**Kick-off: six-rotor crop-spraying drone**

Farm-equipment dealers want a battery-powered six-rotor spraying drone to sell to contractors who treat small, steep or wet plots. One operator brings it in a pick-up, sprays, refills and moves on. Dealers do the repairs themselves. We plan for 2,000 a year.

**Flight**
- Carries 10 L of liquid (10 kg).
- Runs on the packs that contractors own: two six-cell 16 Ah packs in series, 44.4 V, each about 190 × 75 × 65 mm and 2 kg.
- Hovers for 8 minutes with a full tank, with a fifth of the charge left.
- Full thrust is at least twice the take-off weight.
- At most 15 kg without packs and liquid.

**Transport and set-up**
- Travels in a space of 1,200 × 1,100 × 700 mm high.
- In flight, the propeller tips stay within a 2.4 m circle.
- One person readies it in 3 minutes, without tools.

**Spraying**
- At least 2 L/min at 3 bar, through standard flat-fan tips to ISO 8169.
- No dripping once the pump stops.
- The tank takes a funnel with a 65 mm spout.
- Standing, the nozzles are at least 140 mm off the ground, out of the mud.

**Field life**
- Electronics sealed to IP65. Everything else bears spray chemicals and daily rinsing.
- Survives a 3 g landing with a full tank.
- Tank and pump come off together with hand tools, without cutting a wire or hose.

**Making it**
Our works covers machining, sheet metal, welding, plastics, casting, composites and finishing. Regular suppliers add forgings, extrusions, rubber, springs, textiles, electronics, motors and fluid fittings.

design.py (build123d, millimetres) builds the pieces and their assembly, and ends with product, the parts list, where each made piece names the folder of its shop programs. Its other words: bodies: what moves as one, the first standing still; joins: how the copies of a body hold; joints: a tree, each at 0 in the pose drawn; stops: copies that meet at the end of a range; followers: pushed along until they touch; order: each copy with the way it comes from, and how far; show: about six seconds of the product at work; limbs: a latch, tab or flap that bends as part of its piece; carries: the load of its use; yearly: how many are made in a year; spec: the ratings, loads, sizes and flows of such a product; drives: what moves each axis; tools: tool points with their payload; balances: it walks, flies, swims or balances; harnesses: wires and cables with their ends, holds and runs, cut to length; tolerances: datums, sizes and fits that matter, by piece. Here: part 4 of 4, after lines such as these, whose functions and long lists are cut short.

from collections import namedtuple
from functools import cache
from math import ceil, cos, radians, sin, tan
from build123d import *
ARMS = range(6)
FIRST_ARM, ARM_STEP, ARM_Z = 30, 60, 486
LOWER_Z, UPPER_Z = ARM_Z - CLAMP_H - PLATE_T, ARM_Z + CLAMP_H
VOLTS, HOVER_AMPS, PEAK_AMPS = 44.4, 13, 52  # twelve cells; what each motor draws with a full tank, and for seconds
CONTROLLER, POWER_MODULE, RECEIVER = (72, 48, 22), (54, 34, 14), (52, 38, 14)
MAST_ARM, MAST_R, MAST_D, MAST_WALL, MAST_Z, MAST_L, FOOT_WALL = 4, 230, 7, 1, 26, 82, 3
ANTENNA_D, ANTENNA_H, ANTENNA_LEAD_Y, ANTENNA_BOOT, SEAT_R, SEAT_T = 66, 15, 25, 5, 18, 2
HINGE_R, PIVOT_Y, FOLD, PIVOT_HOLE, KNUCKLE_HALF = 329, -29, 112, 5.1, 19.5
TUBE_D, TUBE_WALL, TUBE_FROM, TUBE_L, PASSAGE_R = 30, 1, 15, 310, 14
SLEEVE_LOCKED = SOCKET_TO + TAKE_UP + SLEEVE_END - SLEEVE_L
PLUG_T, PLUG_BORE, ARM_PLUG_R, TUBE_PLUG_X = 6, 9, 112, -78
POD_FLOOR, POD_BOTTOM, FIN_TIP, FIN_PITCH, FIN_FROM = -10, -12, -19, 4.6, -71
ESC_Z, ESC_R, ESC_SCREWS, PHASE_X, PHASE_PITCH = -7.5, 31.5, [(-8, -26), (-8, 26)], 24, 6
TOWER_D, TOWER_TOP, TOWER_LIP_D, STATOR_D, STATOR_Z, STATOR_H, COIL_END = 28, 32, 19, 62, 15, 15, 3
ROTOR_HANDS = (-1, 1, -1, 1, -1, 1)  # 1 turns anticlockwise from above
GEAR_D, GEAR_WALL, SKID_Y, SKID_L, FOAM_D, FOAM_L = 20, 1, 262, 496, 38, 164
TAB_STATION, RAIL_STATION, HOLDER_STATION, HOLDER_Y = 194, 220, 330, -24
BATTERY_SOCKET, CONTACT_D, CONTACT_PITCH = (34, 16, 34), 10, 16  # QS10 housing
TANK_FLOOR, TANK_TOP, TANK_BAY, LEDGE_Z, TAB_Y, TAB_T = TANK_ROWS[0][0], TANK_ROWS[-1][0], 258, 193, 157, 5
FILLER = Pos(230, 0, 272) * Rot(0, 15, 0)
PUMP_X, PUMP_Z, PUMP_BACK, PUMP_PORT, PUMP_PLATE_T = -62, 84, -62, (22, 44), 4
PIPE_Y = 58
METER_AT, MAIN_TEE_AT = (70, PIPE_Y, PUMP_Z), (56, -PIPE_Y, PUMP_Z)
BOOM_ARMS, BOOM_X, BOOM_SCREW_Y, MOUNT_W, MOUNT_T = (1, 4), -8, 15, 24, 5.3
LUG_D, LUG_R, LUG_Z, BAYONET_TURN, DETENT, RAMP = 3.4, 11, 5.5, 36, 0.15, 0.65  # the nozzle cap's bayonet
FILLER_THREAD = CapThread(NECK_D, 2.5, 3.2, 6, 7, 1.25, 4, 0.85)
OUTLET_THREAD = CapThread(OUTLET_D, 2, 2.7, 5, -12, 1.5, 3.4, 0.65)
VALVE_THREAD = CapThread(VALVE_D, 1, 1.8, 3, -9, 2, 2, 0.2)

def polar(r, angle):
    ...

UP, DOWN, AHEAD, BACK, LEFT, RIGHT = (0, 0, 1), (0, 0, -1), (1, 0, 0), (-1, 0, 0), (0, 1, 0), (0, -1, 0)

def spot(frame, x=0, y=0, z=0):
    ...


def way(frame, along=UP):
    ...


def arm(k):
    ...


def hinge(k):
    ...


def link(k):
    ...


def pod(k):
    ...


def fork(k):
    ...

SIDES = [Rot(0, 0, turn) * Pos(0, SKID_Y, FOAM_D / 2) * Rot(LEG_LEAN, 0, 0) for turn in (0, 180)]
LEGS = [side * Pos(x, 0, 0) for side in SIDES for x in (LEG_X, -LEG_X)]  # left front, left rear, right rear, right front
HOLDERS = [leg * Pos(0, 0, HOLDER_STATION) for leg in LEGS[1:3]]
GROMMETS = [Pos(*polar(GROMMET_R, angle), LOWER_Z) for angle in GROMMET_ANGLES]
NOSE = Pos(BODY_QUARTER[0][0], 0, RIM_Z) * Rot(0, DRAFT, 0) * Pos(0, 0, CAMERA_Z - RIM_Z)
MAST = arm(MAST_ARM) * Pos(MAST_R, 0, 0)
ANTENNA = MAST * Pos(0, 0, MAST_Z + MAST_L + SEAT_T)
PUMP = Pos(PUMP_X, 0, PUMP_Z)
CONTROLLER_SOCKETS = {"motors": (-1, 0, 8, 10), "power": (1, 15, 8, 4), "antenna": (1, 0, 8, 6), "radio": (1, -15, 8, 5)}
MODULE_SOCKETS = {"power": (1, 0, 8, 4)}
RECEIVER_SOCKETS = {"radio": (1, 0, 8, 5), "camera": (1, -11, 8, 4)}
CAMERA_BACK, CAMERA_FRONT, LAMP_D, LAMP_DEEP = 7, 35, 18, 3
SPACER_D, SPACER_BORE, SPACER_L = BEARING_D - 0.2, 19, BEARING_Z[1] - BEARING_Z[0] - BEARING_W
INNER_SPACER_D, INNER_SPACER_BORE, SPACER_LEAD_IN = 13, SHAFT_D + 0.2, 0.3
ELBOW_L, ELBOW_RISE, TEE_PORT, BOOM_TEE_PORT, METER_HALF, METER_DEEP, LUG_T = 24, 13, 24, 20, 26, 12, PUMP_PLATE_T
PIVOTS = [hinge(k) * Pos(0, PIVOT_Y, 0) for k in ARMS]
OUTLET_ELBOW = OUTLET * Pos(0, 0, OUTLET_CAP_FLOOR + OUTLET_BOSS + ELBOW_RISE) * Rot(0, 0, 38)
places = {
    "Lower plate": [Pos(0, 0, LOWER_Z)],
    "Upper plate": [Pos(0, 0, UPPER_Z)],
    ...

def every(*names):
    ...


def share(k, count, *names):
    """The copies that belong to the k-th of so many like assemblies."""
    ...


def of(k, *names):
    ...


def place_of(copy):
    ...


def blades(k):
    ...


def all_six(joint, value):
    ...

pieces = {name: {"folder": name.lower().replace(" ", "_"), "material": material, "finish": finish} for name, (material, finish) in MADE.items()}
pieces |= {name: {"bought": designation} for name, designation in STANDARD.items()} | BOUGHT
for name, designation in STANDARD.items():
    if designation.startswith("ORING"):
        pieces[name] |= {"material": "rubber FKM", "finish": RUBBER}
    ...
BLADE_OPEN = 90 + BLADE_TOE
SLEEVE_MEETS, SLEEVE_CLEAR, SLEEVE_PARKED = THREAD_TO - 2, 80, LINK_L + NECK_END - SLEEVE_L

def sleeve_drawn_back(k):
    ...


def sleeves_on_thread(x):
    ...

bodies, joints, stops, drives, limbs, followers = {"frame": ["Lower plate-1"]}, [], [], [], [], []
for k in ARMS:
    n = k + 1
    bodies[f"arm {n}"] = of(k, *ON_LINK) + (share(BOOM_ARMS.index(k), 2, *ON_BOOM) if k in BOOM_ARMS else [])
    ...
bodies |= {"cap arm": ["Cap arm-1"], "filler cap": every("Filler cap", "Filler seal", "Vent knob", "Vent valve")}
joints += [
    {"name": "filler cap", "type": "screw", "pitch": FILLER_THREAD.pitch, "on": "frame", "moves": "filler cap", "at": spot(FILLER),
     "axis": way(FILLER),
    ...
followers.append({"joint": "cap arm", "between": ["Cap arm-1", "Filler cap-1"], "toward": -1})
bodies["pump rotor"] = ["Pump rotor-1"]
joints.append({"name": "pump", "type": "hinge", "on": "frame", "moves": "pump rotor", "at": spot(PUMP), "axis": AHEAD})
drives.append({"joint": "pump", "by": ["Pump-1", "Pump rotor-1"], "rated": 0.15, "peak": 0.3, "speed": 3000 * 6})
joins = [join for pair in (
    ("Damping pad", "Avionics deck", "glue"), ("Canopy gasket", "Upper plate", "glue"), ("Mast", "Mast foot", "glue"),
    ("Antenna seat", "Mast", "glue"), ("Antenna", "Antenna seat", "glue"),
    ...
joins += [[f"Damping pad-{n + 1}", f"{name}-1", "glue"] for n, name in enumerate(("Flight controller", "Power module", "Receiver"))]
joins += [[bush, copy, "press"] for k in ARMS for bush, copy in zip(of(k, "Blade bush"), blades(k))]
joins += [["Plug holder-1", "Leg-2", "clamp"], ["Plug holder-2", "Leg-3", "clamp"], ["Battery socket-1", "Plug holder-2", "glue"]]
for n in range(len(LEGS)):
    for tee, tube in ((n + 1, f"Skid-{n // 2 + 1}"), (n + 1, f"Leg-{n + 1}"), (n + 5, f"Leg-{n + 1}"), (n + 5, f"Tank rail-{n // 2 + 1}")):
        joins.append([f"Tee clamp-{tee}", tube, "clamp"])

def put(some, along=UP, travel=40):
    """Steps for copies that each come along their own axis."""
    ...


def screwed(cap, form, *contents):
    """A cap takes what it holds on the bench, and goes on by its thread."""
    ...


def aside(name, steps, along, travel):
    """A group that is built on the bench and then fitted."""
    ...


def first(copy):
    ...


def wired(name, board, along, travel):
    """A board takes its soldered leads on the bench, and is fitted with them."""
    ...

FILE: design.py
def motor_steps(k):
    """The shaft is pressed in against an anvil under the lower inner ring, which backs the upper one through the inner spacer."""
    n = k + 1
    lower, upper = zip(of(k, "Bearing outer ring"), of(k, "Bearing inner ring"))
    bell = first(f"Bell-{n}") + put(of(k, "Rotor shaft")) + put(of(k, "Magnet ring"), DOWN)
    return (first(f"Pod base-{n}") + put(upper, DOWN) + put(of(k, "Bearing spacer"), DOWN) + put(of(k, "Inner spacer"), DOWN)
            + put(lower, DOWN) + put(of(k, "Lead seal")) + put(of(k, "Stator"))
            + aside(f"bell {n}", bell, UP, 50) + put(of(k, "Shaft washer")) + put(of(k, "Shaft screw"))
            + wired(f"controller {n}", f"Speed controller-{n}", DOWN, 40) + put(of(k, "Controller screw")))


def gear_steps(side):
    def tube_with_tees(tube, tees, travel):
        ends = [{"put": [tee], "from": way(SIDES[side], along), "travel": travel} for tee, along in zip(tees, (AHEAD, BACK))]
        return first(f"{tube}-{side + 1}") + ends

    down = way(SIDES[side], DOWN)
    return (aside(f"rail {side + 1}", tube_with_tees("Tank rail", share(side + 2, 4, "Tee clamp"), 40), down, RAIL_STATION + 20)
            + put(share(side, 2, "Tank tab"), DOWN, TAB_STATION + 10)
            + aside(f"skid {side + 1}", tube_with_tees("Skid", share(side, 4, "Tee clamp"), SKID_L / 2), down, 40))


def boom_steps(b):
    def mine(name):
        return share(b, 2, name)

    steps = first(f"Nozzle fork-{b + 1}") + put(mine("Drop tube")) + put(mine("Boom mount"), DOWN) + put(mine("Boom tee"), LEFT) + put(mine("Nozzle body"), DOWN)
    for name in ("Boom tee screw", "Nozzle screw", "Nozzle collet", "Tip strainer"):
        steps += put(mine(name))
    for cap, spring, plunger, diaphragm in zip(mine("Valve cap"), mine("Valve spring"), mine("Valve plunger"), mine("Valve diaphragm")):
        steps += screwed(cap, VALVE_THREAD, spring, plunger, diaphragm)
    for cap, tip, seal in zip(mine("Nozzle cap"), mine("Fan tip"), mine("Tip seal")):
        bench, fitting = aside(f"{cap} complete", first(cap) + put([tip], DOWN) + put([seal], DOWN), DOWN, 40)
        steps += [bench, fitting | {"turn": {"at": spot(place_of(cap)), "axis": DOWN, "angle": BAYONET_TURN}}]
    return aside(f"boom {b + 1}", steps, DOWN, 30) + put(mine("Boom screw"), travel=20)


def tank_steps():
    pump = [{"put": ["Pump-1", "Pump rotor-1"]}] + put("Pump plate") + put("Pump screw", travel=60) + put("Pump elbow")
    steps = first("Tank-1") + put("Tank insert", travel=15) + aside("pump", pump, DOWN, 40) + put(["Flow meter-1", "Main tee-1"], DOWN)
    steps += put("Floor screw") + put("Outlet strainer") + put("Neck ring")
    steps += screwed("Outlet cap-1", OUTLET_THREAD, "Outlet seal-1") + screwed("Filler cap-1", FILLER_THREAD, "Filler seal-1")
    steps += aside("elbow", first("Outlet elbow-1") + put("Elbow seal", DOWN, 15), DOWN, 30)
    for name in ("Cap arm", "Cap arm screw", "Cap arm nut"):
        steps += put(name)
    steps += aside("vent", first("Vent knob-1") + put("Vent valve", DOWN), way(FILLER), 30)
    return (put("Tank nut", travel=10) + aside("tank", steps, DOWN, 60) + put("Tank washer") + put("Tank screw")
            + [{"put": ["Battery strap-1"], "in_place": "tied"}])


def inner_arm_steps(k):
    """An arm is screwed to its saddles as soon as it is in."""
    return (aside(f"inner arm {k + 1}", first(f"Inner arm-{k + 1}") + put(of(k, "Arm plug"), DOWN), way(arm(k), AHEAD), 100)
            + put(of(k, "Arm root screw"), travel=20))


def upper_plate_steps():
    """The posts hold the clamp caps under the plate, which goes on with all of them."""
    steps = first("Upper plate-1") + put("Clamp cap", DOWN) + put(every("Deck post", "Long canopy post", "Short canopy post", "Clamp cap screw"))
    return aside("upper plate", steps, UP, 40) + put("Root clamp screw", travel=50) + put("Brace screw")


def pod_steps(k):
    """A motor drops onto its tube by the peg, and is closed and clamped before the next."""
    cover = first(f"Pod cover-{k + 1}") + put(of(k, "Thermal pad", "Lamp lens")) + put(of(k, "Pod gasket"))
    return (aside(f"motor {k + 1}", motor_steps(k), UP, 60) + aside(f"cover {k + 1}", cover, DOWN, 40)
            + put(of(k, "Pod clamp screw")) + put(of(k, "Pod cover screw")))


def blade_steps(k):
    pairs = list(zip(blades(k), of(k, "Blade bush")))[::-ROTOR_HANDS[k]]
    return [step for copy, bush in pairs for step in aside(f"{copy} bushed", first(copy) + put([bush], travel=15), UP, 20)]


order = (
    first("Lower plate-1") + put("Grommet", travel=10) + put("Skirt", DOWN, 70) + put("Clamp saddle", DOWN, 70) + put("Saddle screw")
    + [{"put": every("Leg socket"), "from": DOWN, "travel": 30}] + put("Leg brace", travel=60) + put("Leg flange screw", travel=70)
    + put("Board post") + put("Board nut") + wired("power board", "Distribution board-1", UP, 70) + put("Board screw")
    + put("Camera grommet", DOWN, 10) + put("Camera bracket", AHEAD) + put("Bracket screw") + put("Bracket nut", travel=12)
    + put("Leg", DOWN, 70) + put("Plug holder", DOWN, HOLDER_STATION + 10) + gear_steps(0) + gear_steps(1)
    + put("Leg clamp screw") + put("Ring screw") + put("Ring nut") + put("Battery socket", AHEAD)
    + put("Tee screw") + put("Tee nut") + put("Skid sleeve", travel=FOAM_L + 10)
    + put("Arm collar", AHEAD)
    + [step for k in ARMS for step in inner_arm_steps(k)] + upper_plate_steps()
    + put("Hinge cradle", AHEAD, 60) + put("Cradle screw", travel=20)
    + [{"put": of(k, "Tube socket"), "from": way(hinge(k), RIGHT), "travel": 50} for k in ARMS]
    + [{"put": [copy], "from": way(hinge(k), RIGHT), "travel": 25} for k in ARMS
       for copy in of(k, "Hinge washer")] + put("Hinge bolt", travel=70) + put("Hinge nut")
    + put("Arm clip", AHEAD) + put("Clip bolt", travel=50) + put("Clip nut") + put("Outer tube", travel=TUBE_L)
    + put("Tube pin", DOWN, 15) + put("Tube plug") + put("Tube seal")
    + put(every("Sleeve shell")[::2]) + put(every("Sleeve shell")[1::2]) + put("Sleeve screw", travel=15)
    + [step for k in ARMS for step in pod_steps(k)]
    + tank_steps() + boom_steps(0) + boom_steps(1)
    + put("Avionics deck") + put("Deck screw") + put("Damping pad") + put(every("Flight controller", "Power module", "Receiver"))
    + [{"put": every("Camera", "Camera lamp"), "from": way(NOSE, AHEAD), "travel": 40}] + put("Camera screw", travel=20)
    + put("Mast foot") + put("Mast foot screw", travel=20) + put("Mast") + put("Antenna seat") + put("Antenna")
    + put("Canopy gasket") + put("Canopy", travel=70) + put("Canopy screw")
    + [step for k in ARMS for step in aside(f"hub {k + 1}", first(f"Propeller hub-{k + 1}") + put(of(k, "Blade pin")), UP, 40)]
    + put("Hub screw") + put("Blade wave washer") + put("Blade shim") + put([copy for k in ARMS for copy in of(k, "Blade washer")[:2]])
    + [step for k in ARMS for step in blade_steps(k)]
    + put([copy for k in ARMS for copy in of(k, "Blade washer")[2:]]) + put("Hub bridge") + put("Bridge screw")
)


# ---------------------------------------------------------------- wiring and hoses
# Rails
#   44.4 V  two 6S 16 Ah packs in series (left off with their lead, as the sprayer stands empty), through the battery socket to the distribution board:
#           80 A in hover and 314 A for seconds, against the socket's 180 A and 350 A; that burst warms the AWG6 leads by 3 K a second
#           the packs carry their own protection; the motors' rail has no fuse, which would drop the craft, and each speed controller limits its own current
#   44.4 V  pump, 1.4 A, fused at 5 A; power module, 0.3 A, fused at 3 A
#   5 V, 3 A and 12 V, 1 A from the power module; each speed controller makes its own 12 V and 3.3 V
# Loads
#   six motors, 13 A in hover and 52 A for seconds: speed controllers, by "Arm" and "Phase"; no brakes, and the rotor's angle comes from the shunts
#   pump, with its own driver, and flow meter: "Pump lead", "Pump feed" and "Pump signals"; their signals and the six throttles reach the flight controller by "Throttles"
#   flight controller: "Avionics supply"; satellite receiver: "Antenna"; radio: "Radio"; camera and lamps: "Camera"
# Stop: the motors are disarmed by radio, and the anti-spark battery plug cuts all power.

BOARD = "Distribution board-1"
RED_WIRE, BLACK_WIRE, THIN = "silicone red", "silicone black", "AWG26"
PHASES = {"U": "blue", "V": "yellow", "W": "orange"}
CABLE_D = {4: 2.9, 5: 3.2, 6: 3.5, 10: 4.3}  # by the number of cores


def on_board(reference, board=BOARD, **more):
    return {"board": board, "ref": reference, **more}


def end(copy, by, frame, at, out, row=None, **more):
    return {"on": copy, "by": by, "at": spot(frame, *at), "out": way(frame, out), **({"row": way(frame, row)} if row else {}), **more}


def unit_socket(name, size, sockets, which):
    side, y, z, pins = sockets[which]
    return end(f"{name}-1", f"JST GH {pins}", places[name][0], (side * size[0] / 2, y, z), (side, 0, 0), LEFT)


def hold(frame, at, along, **by):
    return {**by, "at": spot(frame, *at), "along": way(frame, along)}


def through(frame, *points):
    return [spot(frame, *point) for point in points]


def up_through(n):
    return through(GROMMETS[n], (0, 0, -12), (0, 0, 14))


def arm_harness(k):
    n, controller = k + 1, f"Speed controller-{k + 1}"
    bend = through(PIVOTS[k], *[(*polar(-PIVOT_Y, 90 - FOLD * part / 4), 0) for part in range(5)])
    return {"name": f"Arm {n}", "after": f"@motor {n}",
            "ends": {"power": on_board(f"J{10 + n}", fitted_in_place=True, keyed="each lies at the root of its arm"),
                     "throttle": on_board(f"J{20 + n}", fitted_in_place=True, keyed="each lies at the root of its arm"),
                     "supply": on_board("J1", controller, out=way(pod(k), (-0.8, 0, 0.6)), after=controller),
                     "signal": on_board("J2", controller, out=way(pod(k), (-0.9, 0, 0.45)), after=controller)},
            "holds": {"root": hold(arm(k), (ARM_PLUG_R + PLUG_T / 2, 0, 0), AHEAD, by=f"Arm plug-{n}"),
                      "tip": hold(pod(k), (TUBE_PLUG_X + PLUG_T / 2, 0, 0), AHEAD, by=f"Tube plug-{n}")},
            "runs": [["power", 90, *through(arm(k), (58, 0, 23), (90, 0, 6)), "root"], ["throttle", 70, *through(arm(k), (70, 0, 0)), "root"],
                     {"via": ["root", 558, *bend, "tip"], "cover": "braid"}, ["tip", 58, "supply"], ["tip", 50, "signal"]],
            "wires": [["VBAT", "power.2", "supply.1", f"AWG12 {RED_WIRE}", HOVER_AMPS],
                      ["GND", "power.1", "supply.2", f"AWG12 {BLACK_WIRE}", HOVER_AMPS],
                      [f"M{n}>PWM", "throttle.1", "signal.1", f"{THIN} white", 0.01], ["GND", "throttle.2", "signal.2", f"{THIN} black", 0.01]]}


def phase_harness(k):
    """Each lead has its own hole in the seal."""
    n, ends = k + 1, {}
    for pin, phase in enumerate(PHASES):
        ends[f"coil {phase}"] = end(f"Stator-{n}", "lead", pod(k), (PHASE_X, (pin - 1) * PHASE_PITCH, STATOR_Z - COIL_END), DOWN)
        ends[f"bridge {phase}"] = on_board(f"J{3 + pin}", f"Speed controller-{n}")
    return {"name": f"Phases {n}", "after": f"@controller {n}", "ends": ends, "runs": [[f"coil {phase}", 17, f"bridge {phase}"] for phase in PHASES],
            "wires": [[phase, f"coil {phase}.1", f"bridge {phase}.1", f"AWG14 silicone {colour}", 24] for phase, colour in PHASES.items()]}


def signal_lead(name, start, finish, route, wires, **holds):
    """A cable of thin cores (net, colour, amps) from pin to like pin."""
    cores = [[net, str(pin), str(pin), colour, amps] for pin, (net, colour, amps) in enumerate(wires, 1)]
    return {"name": name, "after": "Antenna-1", "ends": {"a": start, "b": finish}, "holds": holds, "runs": [["a", *route, "b"]],
            "cables": [{"kind": f"{len(cores)}x{THIN} black cable", "d": CABLE_D[len(cores)], "from": "a", "to": "b", "cores": cores}]}


def hose(name, d, start, finish, route, **holds):
    return {"name": name, "ends": {"a": start, "b": finish}, "holds": holds, "runs": [["a", *route, "b"]],
            "cables": [{"kind": "clear PU hose", "d": d, "from": "a", "to": "b"}]}


def port(copy, at, out):
    return end(copy, "fitting", place_of(copy), at, out)


def boom_hoses(b):
    k, side = BOOM_ARMS[b], 1 - 2 * b
    rise = [[x, side * y, z] for x, y, z in ((40, 135, 112), (0, 179, 172), (-14, 167, 230), (-4, 152, 290), (4, 146, 365), (14, 160, 428))]
    loop = through(arm(k), (290, -30, -44)) + through(link(k), (85, 0, -80), (200, 20, -66))
    feed = hose(f"Boom hose {b + 1}", 8, port("Main tee-1", (0, side * TEE_PORT, 0), (0, side, 0)),
                port(f"Boom tee-{b + 1}", (0, 0, BOOM_TEE_PORT), UP),
                [*([620, [42, 4, 88], [22, 58, 104]] if side > 0 else [500]), *rise, "arm", 498, *loop, "pod", 178, *through(pod(k), (-12, 17, -52))],
                arm=hold(arm(k), (208, -18, -20), AHEAD, tie=f"Inner arm-{k + 1}"),
                pod=hold(pod(k), (-48, 12, FIN_TIP - 4.6), (0.99, -0.08, 0.07), tie=f"Pod cover-{k + 1}"))
    return [feed] + [hose(f"Nozzle hose {n}", 6, port(f"Boom tee-{b + 1}", (s * BOOM_TEE_PORT, 0, 0), (s, 0, 0)),
                          port(f"Nozzle collet-{n}", (0, 0, 2), UP),
                          [152, *through(fork(k), (70 * s, 15, -6), (122 * s, 5, -6))]) for n, s in ((2 * b + 1, 1), (2 * b + 2, -1))]


def controller_socket(which):
    return unit_socket("Flight controller", CONTROLLER, CONTROLLER_SOCKETS, which)


PUMP_PLUG, SIGNAL_PLUG = (HOLDERS[0] * Pos(x, HOLDER_Y, 0) for x in (11.5, -13))  # with these two parted, tank and pump come off
PUMP_SIGNALS = [("PUMP", "speed.1", "pump.3", "yellow"), ("GND", "speed.2", "pump.4", "black"), ("SENSOR", "flow.1", "meter.1", "red"),
                ("FLOW", "flow.2", "meter.2", "green"), ("GND", "flow.3", "meter.3", "black")]
harnesses = [harness(k) for harness in (phase_harness, arm_harness) for k in ARMS] + [
    {"name": "Battery lead", "after": "Battery socket-1",
     "ends": {"socket": end("Battery socket-1", "solder", places["Battery socket"][0], (-BATTERY_SOCKET[0] / 2, 0, 0), BACK, UP, pitch=CONTACT_PITCH),
              "board": on_board("J1", after=BOARD)},
     "runs": [["socket", 300, [-26, -122, 326], [-26, -92, 368], *up_through(1), [-27, -47, 508], "board"]],
     "wires": [["VBAT", "socket.1", "board.1", f"AWG6 {RED_WIRE}", 80], ["GND", "socket.2", "board.2", f"AWG6 {BLACK_WIRE}", 80]]},
    {"name": "Pump feed", "after": "Battery strap-1",
     "ends": {"board": on_board("J3", fitted_in_place=True, keyed="labelled PUMP"),
              "plug": end("Plug holder-1", "XT60", PUMP_PLUG, (0, 0, 0), UP, LEFT, mates="Pump lead.plug")},
     "runs": [["plug", 238, [-50, 102, 400], *up_through(0), [-30, 52, 508], "board"]],
     "wires": [["VPUMP", "board.2", "plug.2", f"AWG18 {RED_WIRE}", 1.4], ["GND", "board.1", "plug.1", f"AWG18 {BLACK_WIRE}", 1.4]]},
    {"name": "Pump lead", "after": "Battery strap-1",
     "ends": {"pump": end("Pump-1", "lead", PUMP, (PUMP_BACK, 12, 0), BACK),
              "meter": end("Flow meter-1", "lead", Pos(*METER_AT), (0, 0, -METER_DEEP), DOWN),
              "plug": end("Plug holder-1", "XT60", PUMP_PLUG, (0, 0, 0), DOWN, LEFT, mates="Pump feed.plug"),
              "signals": end("Plug holder-1", "M8 5", SIGNAL_PLUG, (0, 0, 0), DOWN, LEFT, mates="Pump signals.plug")},
     "holds": {"motor": hold(PUMP, (-28, 19, -18), BACK, tie="Pump-1"), "join": {"at": [-150, 90, 96], "along": LEFT},
               "low": hold(LEGS[1], (0, -13.5, RAIL_STATION + 40), UP, tie="Leg-2")},
     "runs": [["pump", 100, [-150, 40, 86], "join"], ["meter", 182, [38, 54, 50], [-10, 48, 52], "motor", 120, [-140, 40, 74], "join"],
              {"via": ["join", 255, [-135, 172, 150], [-105, 160, 225], "low"], "cover": "sleeve"}, ["low", 58, "plug"], ["low", 50, "signals"]],
     "wires": [["VPUMP", "plug.2", "pump.1", f"AWG18 {RED_WIRE}", 1.4], ["GND", "plug.1", "pump.2", f"AWG18 {BLACK_WIRE}", 1.4],
               *([net, f"signals.{pin}", to, f"{THIN} {colour}", 0.02] for pin, (net, _, to, colour) in enumerate(PUMP_SIGNALS, 1))]},
    {"name": "Pump signals", "after": "Battery strap-1",
     "ends": {"plug": end("Plug holder-1", "M8 5", SIGNAL_PLUG, (0, 0, 0), UP, LEFT, mates="Pump lead.signals"), "speed": on_board("J4"),
              "flow": on_board("J5")},
     "holds": {"fork": {"at": [-34, 62, 496], "along": (0.5, -0.85, 0)}},
     "runs": [["plug", 175, *up_through(0), "fork", 33, "speed"], ["fork", 34, "flow"]],
     "wires": [[net, start, f"plug.{pin}", f"{THIN} {colour}", 0.02] for pin, (net, start, _, colour) in enumerate(PUMP_SIGNALS, 1)]},
    {"name": "Power module lead", "after": "Antenna-1",
     "ends": {"module": end("Power module-1", "lead", places["Power module"][0], (POWER_MODULE[0] / 2, 11, 7), AHEAD),
              "board": on_board("J6", keyed="labelled PMU")},
     "runs": [["module", 130, [62, 54, 538], [77, 26, 527], [68, 6, 506], "board"]],
     "wires": [["VAUX", "board.2", "module.1", f"AWG20 {RED_WIRE}", 0.3], ["GND", "board.1", "module.2", f"AWG20 {BLACK_WIRE}", 0.3]]},
    signal_lead("Throttles", controller_socket("motors"), on_board("J2"), [90, [-62, 0, 536], [-70, 0, 515]],
                [*((f"M{k + 1}", "white", 0.01) for k in ARMS), ("PUMP", "yellow", 0.01), ("FLOW", "green", 0.01), ("SENSOR", "red", 0.02),
                 ("GND", "black", 0.02)]),
    signal_lead("Avionics supply", unit_socket("Power module", POWER_MODULE, MODULE_SOCKETS, "power"), controller_socket("power"),
                [65, [58, 31, 538]],
                [("+5V", "red", 0.7), ("+12V", "yellow", 0.3), ("VOLTS", "white", 0.01), ("GND", "black", 1)]),
    signal_lead("Radio", unit_socket("Receiver", RECEIVER, RECEIVER_SOCKETS, "radio"), controller_socket("radio") | {"keyed": "labelled FC"},
                [65, [58, -31, 538]],
                [("+12V", "red", 0.3), ("SBUS", "white", 0.01), ("TX>RX", "green", 0.01), ("RX>TX", "yellow", 0.01), ("GND", "black", 0.3)]),
    signal_lead("Camera", end("Camera-1", "lead", NOSE, (CAMERA_BACK, 0, 0), BACK),
                unit_socket("Receiver", RECEIVER, RECEIVER_SOCKETS, "camera") | {"fitted_in_place": True},
                [186, *through(NOSE, (-15, 0, 0)), [125, -10, 513], [104, -32, 537], [65, -58, 540]],
                [("+12V", "red", 0.2), ("VIDEO", "yellow", 0.01), ("LAMPS", "white", 0.01), ("GND", "black", 0.2)]),
    signal_lead("Antenna", end("Antenna-1", "lead", ANTENNA, (0, ANTENNA_LEAD_Y, -ANTENNA_BOOT), DOWN), controller_socket("antenna"),
                [60, "mast", 185, *through(MAST, (-12, 24, 24), (-24, 27, -15), (-62, 36, -38)), "belly", 205, *up_through(2), [66, -40, 508],
                 [76, -8, 524], [62, 0, 540]],
                [("+5V", "red", 0.1), ("TX>RX", "green", 0.01), ("RX>TX", "yellow", 0.01), ("SCL", "blue", 0.01), ("SDA", "white", 0.01),
                 ("GND", "black", 0.1)],
                mast=hold(MAST, (0, MAST_D / 2 + 2.2, MAST_Z + 28), DOWN, tie="Mast-1"),
                belly=hold(MAST, (-102, 36, LOWER_Z - ARM_Z - 2), BACK, by="tape", on="Lower plate-1")),
    hose("Suction hose", 12, port("Outlet elbow-1", (ELBOW_L, 0, 0), AHEAD), port("Flow meter-1", (METER_HALF, 0, 0), AHEAD),
         [180, [118, -23, 81], [159, 17, 82], [118, PIPE_Y, PUMP_Z]]),
    # The two straight hoses are pushed in while meter and tee are still loose
    hose("Meter hose", 12, port("Flow meter-1", (-METER_HALF, 0, 0), BACK), port("Pump elbow-1", (ELBOW_L, 0, 0), AHEAD), [60]) | {"after": "Flow meter-1"},
    hose("Pressure hose", 12, port("Pump elbow-2", (ELBOW_L, 0, 0), AHEAD), port("Main tee-1", (-TEE_PORT, 0, 0), BACK), [48]) | {"after": "Main tee-1"},
    *boom_hoses(0), *boom_hoses(1),
]


show = [
    {"move": all_six("lock {}.slide", sleeve_drawn_back), "seconds": 0.5},
    {"move": all_six("fold {}", FOLD), "seconds": 2},
    {"move": sleeves_on_thread(SLEEVE_MEETS), "seconds": 0.5},
    {"move": sleeves_on_thread(SLEEVE_LOCKED), "seconds": 1},
    {"move": all_six("blade {}a", BLADE_OPEN) | all_six("blade {}b", BLADE_OPEN), "seconds": 1},
    {"move": all_six("rotor {}", 1440) | {"pump": 1440}, "seconds": 3, "steady": True},
]

TANK_HEAD = 0.02  # bar; the tank breathes through its cap

# The two spacers of a motor are faced to one length, within the bearings' end play.
tolerances = {name: {"datums": [[r, 0, 0]], "features": [{"at": [r, 0, SPACER_L], "place": 0.02}]}
              for name, r in (("Bearing spacer", SPACER_D / 2 - 0.5), ("Inner spacer", INNER_SPACER_D / 2 - 0.5))}

product = {
    "name": "Folding six-rotor crop sprayer, 10 L",
    "yearly": 2000,
    "pieces": pieces,
    "bodies": bodies,
    "joins": joins,
    "joints": joints,
    "stops": stops,
    "drives": drives,
    "limbs": limbs,
    "followers": followers,
    "tools": [{"on": "Tank-1", "at": [0, 0, LEDGE_Z], "payload_kg": 10}],
    "balances": True,
    "order": order,
    "tolerances": tolerances,
    "harnesses": harnesses,
    "show": show,
    "carries": [{"on": ["Tank-1"], "newtons": 140}],  # 10 L of liquid and 4 kg of battery
    "spec": {
        "grams": 10800,
        "volts": VOLTS, "watts": 3550, "ip": 65,
        "loads": [{"in": "Tank-1", "bar": TANK_HEAD}, {"in": "Nozzle body-1", "bar": 3.5}],
        "flows": [{"of": "water", "bar": TANK_HEAD, "in": spot(FILLER), "out": spot(OUTLET_ELBOW, ELBOW_L - 2)}],
    },
}
